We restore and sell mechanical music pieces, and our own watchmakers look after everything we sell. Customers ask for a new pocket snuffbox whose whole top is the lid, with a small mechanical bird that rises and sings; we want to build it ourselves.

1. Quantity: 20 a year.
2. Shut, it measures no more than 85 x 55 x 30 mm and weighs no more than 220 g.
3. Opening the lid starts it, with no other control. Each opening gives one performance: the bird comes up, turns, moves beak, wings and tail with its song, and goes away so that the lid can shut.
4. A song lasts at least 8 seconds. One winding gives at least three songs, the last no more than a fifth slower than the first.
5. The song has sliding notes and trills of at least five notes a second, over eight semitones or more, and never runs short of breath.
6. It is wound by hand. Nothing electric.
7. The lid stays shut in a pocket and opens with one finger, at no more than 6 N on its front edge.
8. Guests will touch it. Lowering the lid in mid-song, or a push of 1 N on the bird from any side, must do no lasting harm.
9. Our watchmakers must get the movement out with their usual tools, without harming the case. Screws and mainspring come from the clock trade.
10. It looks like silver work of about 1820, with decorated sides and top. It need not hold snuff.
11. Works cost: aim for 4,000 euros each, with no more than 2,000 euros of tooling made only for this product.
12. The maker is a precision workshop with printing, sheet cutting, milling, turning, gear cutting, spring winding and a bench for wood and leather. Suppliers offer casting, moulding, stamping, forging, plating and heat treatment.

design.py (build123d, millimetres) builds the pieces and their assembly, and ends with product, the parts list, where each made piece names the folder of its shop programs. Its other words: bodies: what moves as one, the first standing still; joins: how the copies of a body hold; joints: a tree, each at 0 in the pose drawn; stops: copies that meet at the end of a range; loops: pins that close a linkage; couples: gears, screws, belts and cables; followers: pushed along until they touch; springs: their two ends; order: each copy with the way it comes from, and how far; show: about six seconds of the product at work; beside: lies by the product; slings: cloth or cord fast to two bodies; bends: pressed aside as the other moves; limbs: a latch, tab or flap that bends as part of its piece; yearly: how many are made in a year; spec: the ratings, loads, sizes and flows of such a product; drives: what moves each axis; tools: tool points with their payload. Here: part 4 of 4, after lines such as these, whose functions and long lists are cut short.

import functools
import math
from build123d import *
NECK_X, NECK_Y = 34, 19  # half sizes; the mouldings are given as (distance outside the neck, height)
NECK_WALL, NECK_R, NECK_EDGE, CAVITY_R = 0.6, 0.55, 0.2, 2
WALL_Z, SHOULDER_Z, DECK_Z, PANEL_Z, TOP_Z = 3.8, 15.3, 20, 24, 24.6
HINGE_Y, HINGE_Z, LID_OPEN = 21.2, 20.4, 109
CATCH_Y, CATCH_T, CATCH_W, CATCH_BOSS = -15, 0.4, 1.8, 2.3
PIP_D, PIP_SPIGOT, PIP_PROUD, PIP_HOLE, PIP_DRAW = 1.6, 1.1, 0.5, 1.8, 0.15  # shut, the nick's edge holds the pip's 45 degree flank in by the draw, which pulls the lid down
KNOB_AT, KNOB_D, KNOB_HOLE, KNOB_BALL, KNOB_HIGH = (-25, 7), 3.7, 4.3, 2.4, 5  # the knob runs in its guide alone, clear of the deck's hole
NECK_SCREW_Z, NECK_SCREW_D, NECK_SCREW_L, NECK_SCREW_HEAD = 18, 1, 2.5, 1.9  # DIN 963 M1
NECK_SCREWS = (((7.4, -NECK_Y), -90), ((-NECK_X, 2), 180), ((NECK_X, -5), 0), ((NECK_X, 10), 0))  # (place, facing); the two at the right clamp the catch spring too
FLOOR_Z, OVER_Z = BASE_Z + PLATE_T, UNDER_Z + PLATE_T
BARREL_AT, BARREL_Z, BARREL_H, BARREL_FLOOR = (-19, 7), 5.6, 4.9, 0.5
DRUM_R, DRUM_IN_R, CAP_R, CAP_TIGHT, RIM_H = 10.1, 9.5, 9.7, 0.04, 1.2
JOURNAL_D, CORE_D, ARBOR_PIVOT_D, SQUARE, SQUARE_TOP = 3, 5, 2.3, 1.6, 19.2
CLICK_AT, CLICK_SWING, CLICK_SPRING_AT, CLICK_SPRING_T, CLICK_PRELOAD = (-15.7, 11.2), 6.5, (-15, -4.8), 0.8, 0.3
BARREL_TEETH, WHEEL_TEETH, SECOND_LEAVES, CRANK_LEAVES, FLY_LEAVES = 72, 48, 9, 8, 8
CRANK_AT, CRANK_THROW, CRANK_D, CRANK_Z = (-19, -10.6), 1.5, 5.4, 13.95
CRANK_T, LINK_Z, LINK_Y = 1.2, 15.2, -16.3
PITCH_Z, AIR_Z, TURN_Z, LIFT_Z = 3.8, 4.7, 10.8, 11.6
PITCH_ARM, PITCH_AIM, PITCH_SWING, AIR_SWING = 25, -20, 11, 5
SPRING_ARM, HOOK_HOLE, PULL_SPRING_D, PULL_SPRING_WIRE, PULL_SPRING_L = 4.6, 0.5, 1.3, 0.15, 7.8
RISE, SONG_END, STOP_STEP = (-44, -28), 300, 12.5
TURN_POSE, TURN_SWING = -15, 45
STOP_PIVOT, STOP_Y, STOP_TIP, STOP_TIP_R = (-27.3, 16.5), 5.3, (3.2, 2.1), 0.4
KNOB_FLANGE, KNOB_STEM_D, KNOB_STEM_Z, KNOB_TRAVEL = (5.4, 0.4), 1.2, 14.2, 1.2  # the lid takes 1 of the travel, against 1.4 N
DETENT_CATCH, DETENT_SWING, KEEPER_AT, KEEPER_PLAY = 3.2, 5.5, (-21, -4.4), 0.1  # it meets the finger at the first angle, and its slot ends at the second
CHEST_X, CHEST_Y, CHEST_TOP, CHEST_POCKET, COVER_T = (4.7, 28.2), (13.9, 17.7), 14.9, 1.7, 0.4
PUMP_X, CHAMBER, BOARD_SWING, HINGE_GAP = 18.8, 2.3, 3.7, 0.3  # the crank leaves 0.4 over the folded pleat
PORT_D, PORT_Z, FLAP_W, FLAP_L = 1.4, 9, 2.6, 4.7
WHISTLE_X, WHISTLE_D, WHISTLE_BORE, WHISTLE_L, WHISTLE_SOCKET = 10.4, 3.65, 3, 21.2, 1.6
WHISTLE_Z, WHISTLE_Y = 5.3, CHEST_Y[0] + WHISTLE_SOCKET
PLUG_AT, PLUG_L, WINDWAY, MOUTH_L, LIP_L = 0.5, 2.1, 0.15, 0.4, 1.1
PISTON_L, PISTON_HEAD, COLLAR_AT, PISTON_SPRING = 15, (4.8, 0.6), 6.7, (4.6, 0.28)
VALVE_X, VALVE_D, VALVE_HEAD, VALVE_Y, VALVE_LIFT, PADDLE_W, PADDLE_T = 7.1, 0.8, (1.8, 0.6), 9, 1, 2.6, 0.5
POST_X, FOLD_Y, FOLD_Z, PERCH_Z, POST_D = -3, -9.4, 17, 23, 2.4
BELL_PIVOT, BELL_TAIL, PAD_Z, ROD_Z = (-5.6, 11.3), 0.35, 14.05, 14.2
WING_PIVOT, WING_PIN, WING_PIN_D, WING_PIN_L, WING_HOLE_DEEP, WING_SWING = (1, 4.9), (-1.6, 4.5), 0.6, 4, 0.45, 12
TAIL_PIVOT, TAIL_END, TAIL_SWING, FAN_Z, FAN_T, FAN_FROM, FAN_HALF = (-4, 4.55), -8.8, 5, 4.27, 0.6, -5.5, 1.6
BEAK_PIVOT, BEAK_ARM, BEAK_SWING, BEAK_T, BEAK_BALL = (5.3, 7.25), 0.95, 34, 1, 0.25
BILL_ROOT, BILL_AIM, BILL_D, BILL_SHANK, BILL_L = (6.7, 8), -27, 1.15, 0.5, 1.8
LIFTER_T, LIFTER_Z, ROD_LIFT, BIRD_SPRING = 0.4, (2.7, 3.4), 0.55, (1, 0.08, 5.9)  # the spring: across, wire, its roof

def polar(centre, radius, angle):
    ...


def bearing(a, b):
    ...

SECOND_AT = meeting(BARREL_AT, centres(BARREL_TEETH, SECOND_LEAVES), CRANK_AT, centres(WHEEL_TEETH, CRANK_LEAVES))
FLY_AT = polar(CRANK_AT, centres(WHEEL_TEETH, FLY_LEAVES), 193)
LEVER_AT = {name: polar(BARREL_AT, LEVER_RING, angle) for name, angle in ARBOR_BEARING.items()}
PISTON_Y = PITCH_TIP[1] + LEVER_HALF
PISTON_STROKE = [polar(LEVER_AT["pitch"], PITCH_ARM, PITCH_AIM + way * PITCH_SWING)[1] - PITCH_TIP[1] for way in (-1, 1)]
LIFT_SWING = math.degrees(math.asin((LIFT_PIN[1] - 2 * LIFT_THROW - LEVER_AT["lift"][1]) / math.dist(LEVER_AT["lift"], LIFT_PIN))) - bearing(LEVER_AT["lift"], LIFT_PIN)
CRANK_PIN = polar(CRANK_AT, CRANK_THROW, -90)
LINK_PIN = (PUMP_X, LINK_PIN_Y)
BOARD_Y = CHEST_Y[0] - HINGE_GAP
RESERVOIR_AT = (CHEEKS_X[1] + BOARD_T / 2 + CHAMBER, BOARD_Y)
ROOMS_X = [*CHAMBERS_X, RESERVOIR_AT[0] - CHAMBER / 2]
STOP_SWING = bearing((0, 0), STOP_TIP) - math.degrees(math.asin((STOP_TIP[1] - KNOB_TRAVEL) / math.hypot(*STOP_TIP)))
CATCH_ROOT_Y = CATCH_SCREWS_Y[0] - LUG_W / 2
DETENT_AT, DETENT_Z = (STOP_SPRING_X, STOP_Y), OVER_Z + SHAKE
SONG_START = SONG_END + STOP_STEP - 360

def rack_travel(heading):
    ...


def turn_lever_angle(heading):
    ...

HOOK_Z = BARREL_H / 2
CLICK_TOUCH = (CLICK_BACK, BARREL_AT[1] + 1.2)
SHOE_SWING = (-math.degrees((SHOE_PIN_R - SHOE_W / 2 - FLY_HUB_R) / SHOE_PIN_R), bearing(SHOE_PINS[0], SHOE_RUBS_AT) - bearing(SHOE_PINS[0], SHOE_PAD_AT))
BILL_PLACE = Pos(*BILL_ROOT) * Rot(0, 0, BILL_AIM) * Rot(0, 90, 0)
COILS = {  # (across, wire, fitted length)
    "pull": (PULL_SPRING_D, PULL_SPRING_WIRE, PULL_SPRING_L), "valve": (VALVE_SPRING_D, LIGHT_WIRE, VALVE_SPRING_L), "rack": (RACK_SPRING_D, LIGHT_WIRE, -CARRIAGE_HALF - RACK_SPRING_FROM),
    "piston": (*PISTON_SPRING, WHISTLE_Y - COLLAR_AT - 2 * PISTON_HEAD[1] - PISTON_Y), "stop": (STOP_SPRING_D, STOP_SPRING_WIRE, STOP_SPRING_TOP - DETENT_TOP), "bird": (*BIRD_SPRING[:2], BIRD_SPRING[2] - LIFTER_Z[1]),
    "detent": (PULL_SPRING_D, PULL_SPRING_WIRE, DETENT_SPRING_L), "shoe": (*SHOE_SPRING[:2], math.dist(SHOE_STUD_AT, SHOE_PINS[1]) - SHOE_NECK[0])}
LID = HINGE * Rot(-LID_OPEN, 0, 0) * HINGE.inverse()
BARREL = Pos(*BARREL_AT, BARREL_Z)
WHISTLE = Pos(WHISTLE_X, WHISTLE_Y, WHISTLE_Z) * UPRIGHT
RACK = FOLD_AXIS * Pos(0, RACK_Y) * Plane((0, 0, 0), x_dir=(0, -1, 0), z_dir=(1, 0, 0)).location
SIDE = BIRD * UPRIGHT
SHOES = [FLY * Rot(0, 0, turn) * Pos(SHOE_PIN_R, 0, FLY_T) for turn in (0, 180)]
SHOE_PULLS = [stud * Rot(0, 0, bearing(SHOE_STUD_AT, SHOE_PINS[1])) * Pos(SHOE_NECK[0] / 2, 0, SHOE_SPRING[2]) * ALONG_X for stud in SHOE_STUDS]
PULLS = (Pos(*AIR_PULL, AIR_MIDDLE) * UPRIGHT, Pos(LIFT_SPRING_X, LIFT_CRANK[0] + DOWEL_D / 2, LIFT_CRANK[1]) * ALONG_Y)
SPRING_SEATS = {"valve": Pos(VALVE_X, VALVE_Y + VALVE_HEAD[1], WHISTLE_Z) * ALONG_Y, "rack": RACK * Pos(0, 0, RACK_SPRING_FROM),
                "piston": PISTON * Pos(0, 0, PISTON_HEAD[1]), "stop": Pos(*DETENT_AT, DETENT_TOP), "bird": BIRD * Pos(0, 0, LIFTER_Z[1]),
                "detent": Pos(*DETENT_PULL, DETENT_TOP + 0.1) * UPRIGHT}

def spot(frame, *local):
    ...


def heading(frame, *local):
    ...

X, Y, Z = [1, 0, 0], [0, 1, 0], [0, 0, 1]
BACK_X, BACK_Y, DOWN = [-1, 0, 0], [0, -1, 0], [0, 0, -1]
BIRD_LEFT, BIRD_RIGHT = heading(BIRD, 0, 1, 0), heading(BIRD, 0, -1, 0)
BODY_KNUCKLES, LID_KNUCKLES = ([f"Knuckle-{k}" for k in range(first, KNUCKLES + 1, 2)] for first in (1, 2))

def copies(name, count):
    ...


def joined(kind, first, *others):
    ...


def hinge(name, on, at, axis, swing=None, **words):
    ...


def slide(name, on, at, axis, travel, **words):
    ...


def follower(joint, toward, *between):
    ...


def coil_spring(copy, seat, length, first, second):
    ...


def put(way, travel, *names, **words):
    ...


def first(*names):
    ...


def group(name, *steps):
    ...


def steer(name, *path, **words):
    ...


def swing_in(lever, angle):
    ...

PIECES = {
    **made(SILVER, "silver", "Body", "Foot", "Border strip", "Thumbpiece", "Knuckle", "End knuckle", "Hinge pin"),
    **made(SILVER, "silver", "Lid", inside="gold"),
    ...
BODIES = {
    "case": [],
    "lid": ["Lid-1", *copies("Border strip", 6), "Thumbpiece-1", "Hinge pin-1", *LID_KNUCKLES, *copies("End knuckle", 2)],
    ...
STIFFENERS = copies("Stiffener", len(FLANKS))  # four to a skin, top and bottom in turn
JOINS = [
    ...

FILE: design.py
    *joined("glue", "Pump board-1", "Link pin-1", *copies("Inlet flap", 2), "Board hinge-1", "Board hinge-3", *copies("Bellows skin", 2)),
    *joined("glue", "Reservoir board-1", "Spill flap-1", "Board hinge-2", "Bellows skin-3"),
    *joined("glue", "Cheek-1", "Bellows skin-1"),
    *joined("glue", "Cheek-2", "Bellows skin-2", "Bellows skin-3"),
    *([copy, f"Bellows skin-{k // 4 + 1}", "glue"] for k, copy in enumerate(STIFFENERS)),
    *joined("glue", "Whistle-1", "Whistle plug-1"),
    *joined("glue", "Valve rod-1", "Valve paddle-1"),
    *joined("solder", "Carriage-1", "Carriage pin-1"),
    *joined("press", "Post-1", "Post pinion-1"),
    # The foot is screwed home in the post and marked before it is glued in, so that the bird faces ahead
    *joined("glue", "Left shell-1", "Right shell-1", "Bird foot-1", "Upper beak-1", *copies("Bird pin", 2), "Eye ring-2"),
    *joined("glue", "Right shell-1", "Bird foot-1", "Eye ring-1"),
    *([f"Eye bead-{k}", f"Eye ring-{k}", "glue"] for k in (1, 2)),
    *joined("solder", "Push rod-1", "Wing pin-2"),
    *joined("glue", "Wing pin-1", "Right wing-1", "Left wing-1"),
    *joined("glue", "Tail lever-1", "Tail feathers-1"),
    *joined("solder", "Key pipe-1", "Key bow-1"),
]

TURN_RANGE = (-TURN_SWING - TURN_POSE, TURN_SWING - TURN_POSE)
JOINTS = [
    # Open, the lid leans on its ledge; shut, the catch holds it. Lowered in mid-song it rests on the bird, which folds away under it
    hinge("lid", "case", (0, HINGE_Y, HINGE_Z), X, (0, LID_OPEN), after={"barrel": SONG_END}, holds_by="hand"),
    slide("knob", "case", (*KNOB_AT, DECK_Z), DOWN, (0, KNOB_TRAVEL)),
    hinge("detent", "case", (*DETENT_AT, DETENT_Z), DOWN, (0, DETENT_SWING)),
    hinge("stop lever", "detent", (STOP_PIVOT[0], STOP_Y, STOP_PIVOT[1]), Y, (0, STOP_SWING)),
    hinge("arbor", "case", (*BARREL_AT, BARREL_Z), DOWN, holds_by=["Click-1", "Ratchet-1"]),
    hinge("click", "case", (*CLICK_AT, OVER_Z), Z, (0, CLICK_SWING)),
    # The barrel only ever turns on: one turn for each opening, 12.5 degrees of it as the lid shuts. Its range is one song
    hinge("barrel", "case", (*BARREL_AT, BARREL_Z), DOWN, (SONG_START, SONG_END)),
    hinge("second wheel", "case", (*SECOND_AT, FLOOR_Z), DOWN),
    hinge("crank", "case", (*CRANK_AT, FLOOR_Z), DOWN),
    hinge("fly", "case", (*FLY_AT, FLOOR_Z), DOWN),
    *(hinge(f"shoe {k + 1}", "fly", spot(shoe, 0, 0, 0), Z, SHOE_SWING, holds_by="load") for k, shoe in enumerate(SHOES)),
    hinge("pump", "case", (PUMP_X, BOARD_Y, PORT_Z), Z, (-BOARD_SWING, BOARD_SWING), flexes="Board hinge-1"),
    hinge("link", "pump", (*LINK_PIN, LINK_Z), Z, (-8, 8)),
    hinge("reservoir", "case", (*RESERVOIR_AT, PORT_Z), Z, (-BOARD_SWING, BOARD_SWING), flexes="Board hinge-2", holds_by="load"),
    hinge("pitch lever", "case", (*LEVER_AT["pitch"], PITCH_Z), Z, (-PITCH_SWING, PITCH_SWING)),
    slide("piston", "case", (WHISTLE_X, PISTON_Y + PISTON_L, WHISTLE_Z), Y, PISTON_STROKE),
    hinge("air lever", "case", (*LEVER_AT["air"], AIR_Z), Z, (0, AIR_SWING)),
    slide("valve", "case", (VALVE_X, VALVE_Y, WHISTLE_Z), Y, (0, VALVE_LIFT)),
    hinge("bell crank", "case", (BELL_PIVOT[0], FOLD_Y, BELL_PIVOT[1]), BACK_Y, (0, 14)),
    hinge("turn lever", "case", (*LEVER_AT["turn"], TURN_Z), Z, [turn_lever_angle(way * TURN_SWING) - turn_lever_angle(TURN_POSE) for way in (1, -1)]),
    hinge("lift lever", "case", (*LEVER_AT["lift"], LIFT_Z), DOWN, (0, -LIFT_SWING)),
    hinge("carriage", "case", (POST_X, FOLD_Y, FOLD_Z), BACK_X, (0, 90)),
    slide("rack", "carriage", spot(RACK, 0, 0, 0), X, [rack_travel(angle) for angle in TURN_RANGE[::-1]]),
    hinge("bird", "carriage", (POST_X, FOLD_Y, FOLD_Z), Z, TURN_RANGE),
    slide("push rod", "bird", (POST_X, FOLD_Y, PERCH_Z), Z, (0, ROD_LIFT)),
    hinge("beak", "bird", spot(SIDE, *BEAK_PIVOT, 0), BIRD_LEFT, (0, BEAK_SWING)),
    hinge("wings", "bird", spot(SIDE, *WING_PIVOT, 0), BIRD_LEFT, (0, WING_SWING)),
    hinge("tail", "bird", spot(SIDE, *TAIL_PIVOT, 0), BIRD_RIGHT, (0, TAIL_SWING)),
]

LID_UP = heading(LID, 0, 0, 1)
BED_WAY = [0, *polar((0, 0), 1, 60)]
ORDER = [
    first("Body-1"), put(DOWN, 10, "Foot-1"), put(BED_WAY, 10, *BODY_KNUCKLES),
    group("lid", first("Lid-1"), *(put(LID_UP, 10, copy) for copy in copies("Border strip", 6)), put(heading(LID, 0, -1, 0), 10, "Thumbpiece-1"), put(heading(LID, 0, 1, -0.6), 10, *LID_KNUCKLES, *copies("End knuckle", 2))),
    put(BED_WAY, 60, "@lid"), put(X, 75, "Hinge pin-1"),
    group("cap", first("Barrel cap-1"), put(Z, 5, "Cap key-1"), put(DOWN, 10, "Steady pin-1"), put(DOWN, 10, "Air cam-1"), put(DOWN, 10, "Pitch cam-1")),
    group("lift cam", first("Lift cam-1"), put(Z, 5, *copies("Stop pin", 2))),
    group("arbor", first("Barrel arbor-1"), put(X, 5, "Arbor hook-1")),
    group("barrel", first("Barrel-1"), steer("Barrel hook-1", (-2, 0, 0), (0, 0, -6)), put(Z, 15, "Steady pin-2"), put(Z, 15, "Turn cam-1"), put(Z, 15, "@lift cam"),
          put(DOWN, 25, "@arbor"), {"put": ["Mainspring-1"], "in_place": "wound"}, put(DOWN, 10, "@cap")),
    group("second wheel", first("Second pinion-1"), put(DOWN, 5, "Wheel-1")),
    group("crank arbor", first("Crank pinion-1"), put(Z, 15, "Wheel-2")),
    group("fly", first("Fly pinion-1"), put(Z, 10, "Fly-1"), put(Z, 8, *copies("Fly shoe", 2)), put(Z, 8, *copies("Shoe pin", 2), *copies("Shoe stud", 2)), put(Z, 5, *copies("Shoe spring", 2))),
    group("pitch lever", first("Pitch lever-1"), put(Z, 15, "Lever arbor-1")),
    group("air lever", first("Air lever-1"), put(Z, 15, "Inner arbor-1")),
    group("turn lever", first("Turn lever-1"), put(DOWN, 15, "Inner arbor-2")),
    group("lift lever", first("Lift lever-1"), put(Z, 5, "Lift pin-1"), put(DOWN, 15, "Lever arbor-2")),
    group("bellows", first("Wind chest-1"), put(Y, 5, *copies("Outlet flap", 2)), put(BACK_Y, 10, "Valve spring-1"), put(BACK_Y, 12, "Valve rod-1"), put(Y, 5, "Valve paddle-1"), put(Y, 5, "Chest cover-1"),
          group("pump", first("Pump board-1"), put(BACK_X, 5, "Inlet flap-1"), put(X, 5, "Inlet flap-2"), put(BACK_X, 5, "Board hinge-1"), put(X, 5, "Board hinge-3")), put(BACK_Y, 10, "@pump"),
          group("reservoir", first("Reservoir board-1"), put(BACK_X, 5, "Spill flap-1"), put(BACK_X, 5, "Board hinge-2")), put(BACK_Y, 10, "@reservoir"),
          put(Z, 15, *copies("Cheek", 2)), *(put(BACK_Y, 30, copy) for copy in copies("Bellows skin", 3)),
          put(Z, 5, *STIFFENERS[::2]), put(DOWN, 5, *STIFFENERS[1::2]),
          group("whistle", first("Whistle-1"), put(Y, 5, "Whistle plug-1"), put(BACK_Y, 20, "Piston spring-1"), put(BACK_Y, 15, "Piston-1")), put(BACK_Y, 30, "@whistle")),
    group("top plate", first("Top plate-1"), put(Z, 5, *copies("Carriage cock", 2), "Knob guide-1", "Spring stud-2", "Spring stud-3"),
          put(DOWN, 5, "Bell cock-1", "Brake drum-1", *copies("Screw bush", 4)), put(Z, 5, "Seat pin-1"),
          put(DOWN, 10, "Bell crank-1"), put(Y, 5, "Lever screw-2")),
    group("detent", first("Detent-1"), put(Z, 5, "Stop cock-1"), put(Z, 5, "Stop spring-1"), put(Z, 8, "Stop lever-1"), put(Y, 5, "Lever screw-1")),
    group("carriage", first("Carriage-1"), put(X, 10, "Carriage pin-1"), put(BACK_X, 5, "Rack spring-1"), put(BACK_X, 15, "Rack-1"), put(BACK_Y, 8, "Post pinion-1"), put(Z, 10, "Post-1")),
    group("movement", first("Base plate-1"), put(Z, 5, *copies("Pillar", 4), "Spring stud-1", *copies("Spring lug", 2), *copies("Cheek stud", 2)), put(Z, 15, "@second wheel"),
          steer("@barrel", (0, 0, 0.8), (*polar((0, 0), 2, bearing(SECOND_AT, BARREL_AT)), 0), (0, 0, 20)), steer("@pitch lever", (0, 0, 15), turn=swing_in("pitch", 22)),
          steer("@crank arbor", (0, 0, 0.75), (0.45, -1.5, 0), (0, 0, 15)), put(Z, 15, "@fly"),
          steer("@turn lever", (0, 0, 15), turn=swing_in("turn", 15)), steer("@air lever", (0, 0, 1.5), (20, 0, 0), (0, 0, 15), turn=swing_in("air", 14)), put(Z, 15, "Pull spring-1"),
          put(Z, 15, "@lift lever"), put(Z, 20, "@bellows"), put(DOWN, 5, *copies("Chest screw", 2)), put(X, 5, "Reservoir spring-1"), put(X, 8, "Spring screw-2", "Spill screw-1"),
          put(Z, 15, "@top plate"), put(Z, 5, *copies("Pillar nut", 4)), put(Z, 10, "@detent"), put(Z, 5, "Keeper screw-1"), put(Z, 5, "Detent spring-1"), put(Z, 5, "Fly finger-1"),
          put(Z, 8, "Ratchet-1"), put(Y, 5, "Cross pin-1"), put(Z, 5, "Click-1"), put(Z, 5, "Click screw-1"),
          put(Z, 5, "Click spring-1"), put(Z, 5, "Spring screw-1"), put(Z, 5, "Crank-1"), put(Z, 5, "Link-1"), put(Z, 5, "Crank screw-1", "Link pin-1"),
          put(Z, 10, "@carriage"), put(BACK_X, 12, "Carriage pivot-1"), put(X, 12, "Carriage pivot-2"), put(Z, 5, "Pull spring-2"), put(Z, 8, "Shutter-1"), put(Z, 5, "Shutter clamp-1"), put(Z, 5, "Spring screw-3")),
    put(Z, 70, "@movement"), put(Z, 20, *copies("Movement screw", 2)), put(Z, 10, "Knob-1"),
    group("catch", first("Catch spring-1"), put(X, 5, "Catch pip-1")), steer("@catch", (-2, 0, 0), (0, 0, 10)),
    group("deck", first("Deck-1"), put(DOWN, 5, *copies("Deck lug", 4))), put(Z, 10, "@deck"),
    *(put([*polar((0, 0), 1, facing), 0], 6, f"Neck screw-{k + 1}") for k, (_, facing) in enumerate(NECK_SCREWS)),
    group("bird", first("Left shell-1"), put(BIRD_RIGHT, 5, "Upper beak-1", *copies("Bird pin", 2)),
          group("tail", first("Tail lever-1"), put(Z, 5, "Tail feathers-1")), put(BIRD_RIGHT, 5, "@tail"), put(BIRD_RIGHT, 5, "Lower beak-1"),
          group("push rod", first("Push rod-1"), put(BIRD_RIGHT, 5, "Wing pin-2"), put(DOWN, 15, "Bird foot-1"), put(Z, 5, "Bird spring-1")), put(BIRD_RIGHT, 5, "@push rod"),
          put(BIRD_RIGHT, 5, "Right shell-1"), put(BIRD_RIGHT, 6, "Wing pin-1"), put(BIRD_RIGHT, 5, "Right wing-1", "Eye ring-1"), put(BIRD_LEFT, 5, "Left wing-1", "Eye ring-2"),
          put(BIRD_RIGHT, 5, "Eye bead-1"), put(BIRD_LEFT, 5, "Eye bead-2")),
    put(Z, 12, "@bird"),
    group("key", first("Key pipe-1"), put(X, 5, "Key bow-1")), put(Y, 20, "@key"),
]

product = {
    "name": "Singing bird snuffbox",
    "yearly": 20,
    "pieces": PIECES,
    "bodies": BODIES,
    "joins": JOINS,
    "joints": JOINTS,
    "drives": [{"joint": "barrel", "by": ["Barrel arbor-1", "Barrel-1"], "rated": 0.03, "peak": 0.045, "speed": 35}],  # the spring motor, after four songs and fully wound
    "tools": [{"on": "Upper beak-1", "at": spot(SIDE * BILL_PLACE, 0, 0, BILL_L), "payload_kg": 0}],
    "stops": [
        {"joint": "lid", "at": 0, "between": ["Lid-1", "Body-1"]},
        {"joint": "lid", "at": LID_OPEN, "between": ["Lid-1", "Body-1"]},
        {"joint": "barrel", "at": SONG_END, "between": ["Stop pin-1", "Stop lever-1"]},  # here the pin has swung the detent into the way of the fly's finger
        *({"joint": "detent", "at": angle, "between": ["Detent-1", "Keeper screw-1"]} for angle in (0, DETENT_SWING)),
        {"joint": "carriage", "at": 0, "between": ["Carriage-1", "Top plate-1"]},
        {"joint": "knob", "at": 0, "between": ["Knob-1", "Deck-1"]},
        {"joint": "knob", "at": KNOB_TRAVEL, "between": ["Knob-1", "Knob guide-1"]},
        *({"joint": f"shoe {k}", "at": angle, "between": [f"Fly shoe-{k}", copy]} for k in (1, 2) for angle, copy in zip(SHOE_SWING, ("Fly-1", "Brake drum-1"))),
        {"joint": "valve", "at": 0, "between": ["Valve paddle-1", "Wind chest-1"]},
        {"joint": "push rod", "at": 0, "between": ["Push rod-1", "Bird foot-1"]},
    ],
    "limbs": [{"name": "catch", "of": "Catch spring-1", "with": ["Catch pip-1"], "box": [[NECK_X - 2, -NECK_Y, SHOULDER_Z], [NECK_X, CATCH_ROOT_Y, DECK_Z]],
               "at": [NECK_X - NECK_WALL - CATCH_T / 2, CATCH_ROOT_Y, NECK_SCREW_Z], "axis": DOWN, "range": [0, math.degrees(PIP_PROUD / (CATCH_ROOT_Y - CATCH_Y))]}],
    "loops": [{"between": ["link", "crank"], "at": [*CRANK_PIN, LINK_Z], "axis": Z}],
    "couples": [
        {"follows": "second wheel", "drive": "barrel", "ratio": -BARREL_TEETH / SECOND_LEAVES, "between": ["Second pinion-1", "Barrel-1"]},
        {"follows": "crank", "drive": "second wheel", "ratio": -WHEEL_TEETH / CRANK_LEAVES, "between": ["Crank pinion-1", "Wheel-1"]},
        {"follows": "fly", "drive": "crank", "ratio": -WHEEL_TEETH / FLY_LEAVES, "between": ["Fly pinion-1", "Wheel-2"]},
        {"follows": "bird", "drive": "rack", "ratio": 1 / rack_travel(1), "between": ["Post pinion-1", "Rack-1"]},
    ],
    "followers": [
        follower("knob", -1, "Knob-1", "Lid-1"), follower("stop lever", -1, "Stop lever-1", "Knob-1"), follower("click", -1, "Click-1", "Ratchet-1"),
        follower("detent", -1, "Stop lever-1", *copies("Stop pin", 2)), follower("catch", -1, "Catch pip-1", "Lid-1"),
        follower("pitch lever", -1, "Pitch lever-1", "Pitch cam-1"), follower("air lever", -1, "Air lever-1", "Air cam-1"),
        follower("turn lever", -1, "Turn lever-1", "Turn cam-1"), follower("lift lever", -1, "Lift lever-1", "Lift cam-1"),
        follower("valve", -1, "Valve rod-1", "Air lever-1"), follower("piston", -1, "Piston-1", "Pitch lever-1"), follower("bell crank", -1, "Bell crank-1", "Air lever-1"),
        follower("carriage", -1, "Carriage pin-1", "Lift pin-1"), follower("rack", -1, "Rack-1", "Turn lever-1"), follower("push rod", -1, "Push rod-1", "Bell crank-1"),
        follower("beak", 1, "Lower beak-1", "Push rod-1"), follower("wings", -1, "Right wing-1", "Wing pin-2"), follower("tail", 1, "Tail lever-1", "Push rod-1"),
    ],
    "slings": [["Bellows skin-1", "case", "pump"], ["Bellows skin-2", "case", "pump"], ["Bellows skin-3", "case", "reservoir"], ["Board hinge-3", "case", "pump"]],
    "bends": [["Click spring-1", "Click-1"], ["Reservoir spring-1", "Reservoir board-1"], ["Spill flap-1", "Spill screw-1"],
              *(["Shutter-1", copy] for copy in ("Left shell-1", "Left wing-1", "Upper beak-1", "Lower beak-1")),
              *([copy, "Pump board-1"] for copy in STIFFENERS[:-4]), *([copy, "Reservoir board-1"] for copy in STIFFENERS[-4:])],
    "springs": [
        {"copy": "Mainspring-1", "from": ["arbor", spot(BARREL, CORE_D / 2, 0, HOOK_Z)], "to": ["barrel", spot(BARREL, DRUM_IN_R, 0, HOOK_Z)]},
        # The click spring is cut flat, its tip 0.3 inside the click, and is sprung aside when it is fitted
        {"copy": "Click spring-1", "from": ["case", [*CLICK_SPRING_AT, OVER_Z + CLICK_SPRING_T / 2]], "to": ["click", [*CLICK_TOUCH, OVER_Z + CLICK_SPRING_T / 2]]},
        coil_spring("Pull spring-1", PULLS[0], PULL_SPRING_L, "air lever", "case"), coil_spring("Pull spring-2", PULLS[1], PULL_SPRING_L, "carriage", "case"),
        *(coil_spring(f"{name.capitalize()} spring-1", SPRING_SEATS[name], COILS[name][2], *ends)
          for name, ends in (("valve", ("valve", "case")), ("piston", ("piston", "case")), ("rack", ("rack", "carriage")), ("stop", ("detent", "stop lever")),
                             ("bird", ("push rod", "bird")), ("detent", ("detent", "case")))),
        *(coil_spring(f"Shoe spring-{k + 1}", seat, COILS["shoe"][2], f"shoe {k + 1}", "fly") for k, seat in enumerate(SHOE_PULLS)),
    ],
    "order": ORDER,
    "show": [{"move": {"barrel": SONG_END / 2, "reservoir": BOARD_SWING, "shoe 1": SHOE_SWING[1], "shoe 2": SHOE_SWING[1]}, "seconds": 2.1, "steady": True},
             {"move": {"barrel": SONG_END, "reservoir": 0}, "seconds": 2.1, "steady": True},
             {"move": {"lid": LID_OPEN}, "seconds": 0.8}, {"move": {"lid": 0}, "seconds": 0.8}, {"move": {"arbor": 360}, "seconds": 0.6}],
    "beside": ["Key pipe-1", "Key bow-1"],
    "spec": {"size": [75, None, 64], "grams": 175,
             "flows": [{"of": "air", "bar": 0.008, "in": [ROOMS_X[2], CHEST_Y[0] + 1, PORT_Z], "out": spot(WHISTLE, 0, 0, PLUG_AT / 2), "open": {"valve": VALVE_LIFT}, "shut": {"valve": 0}}]},
}
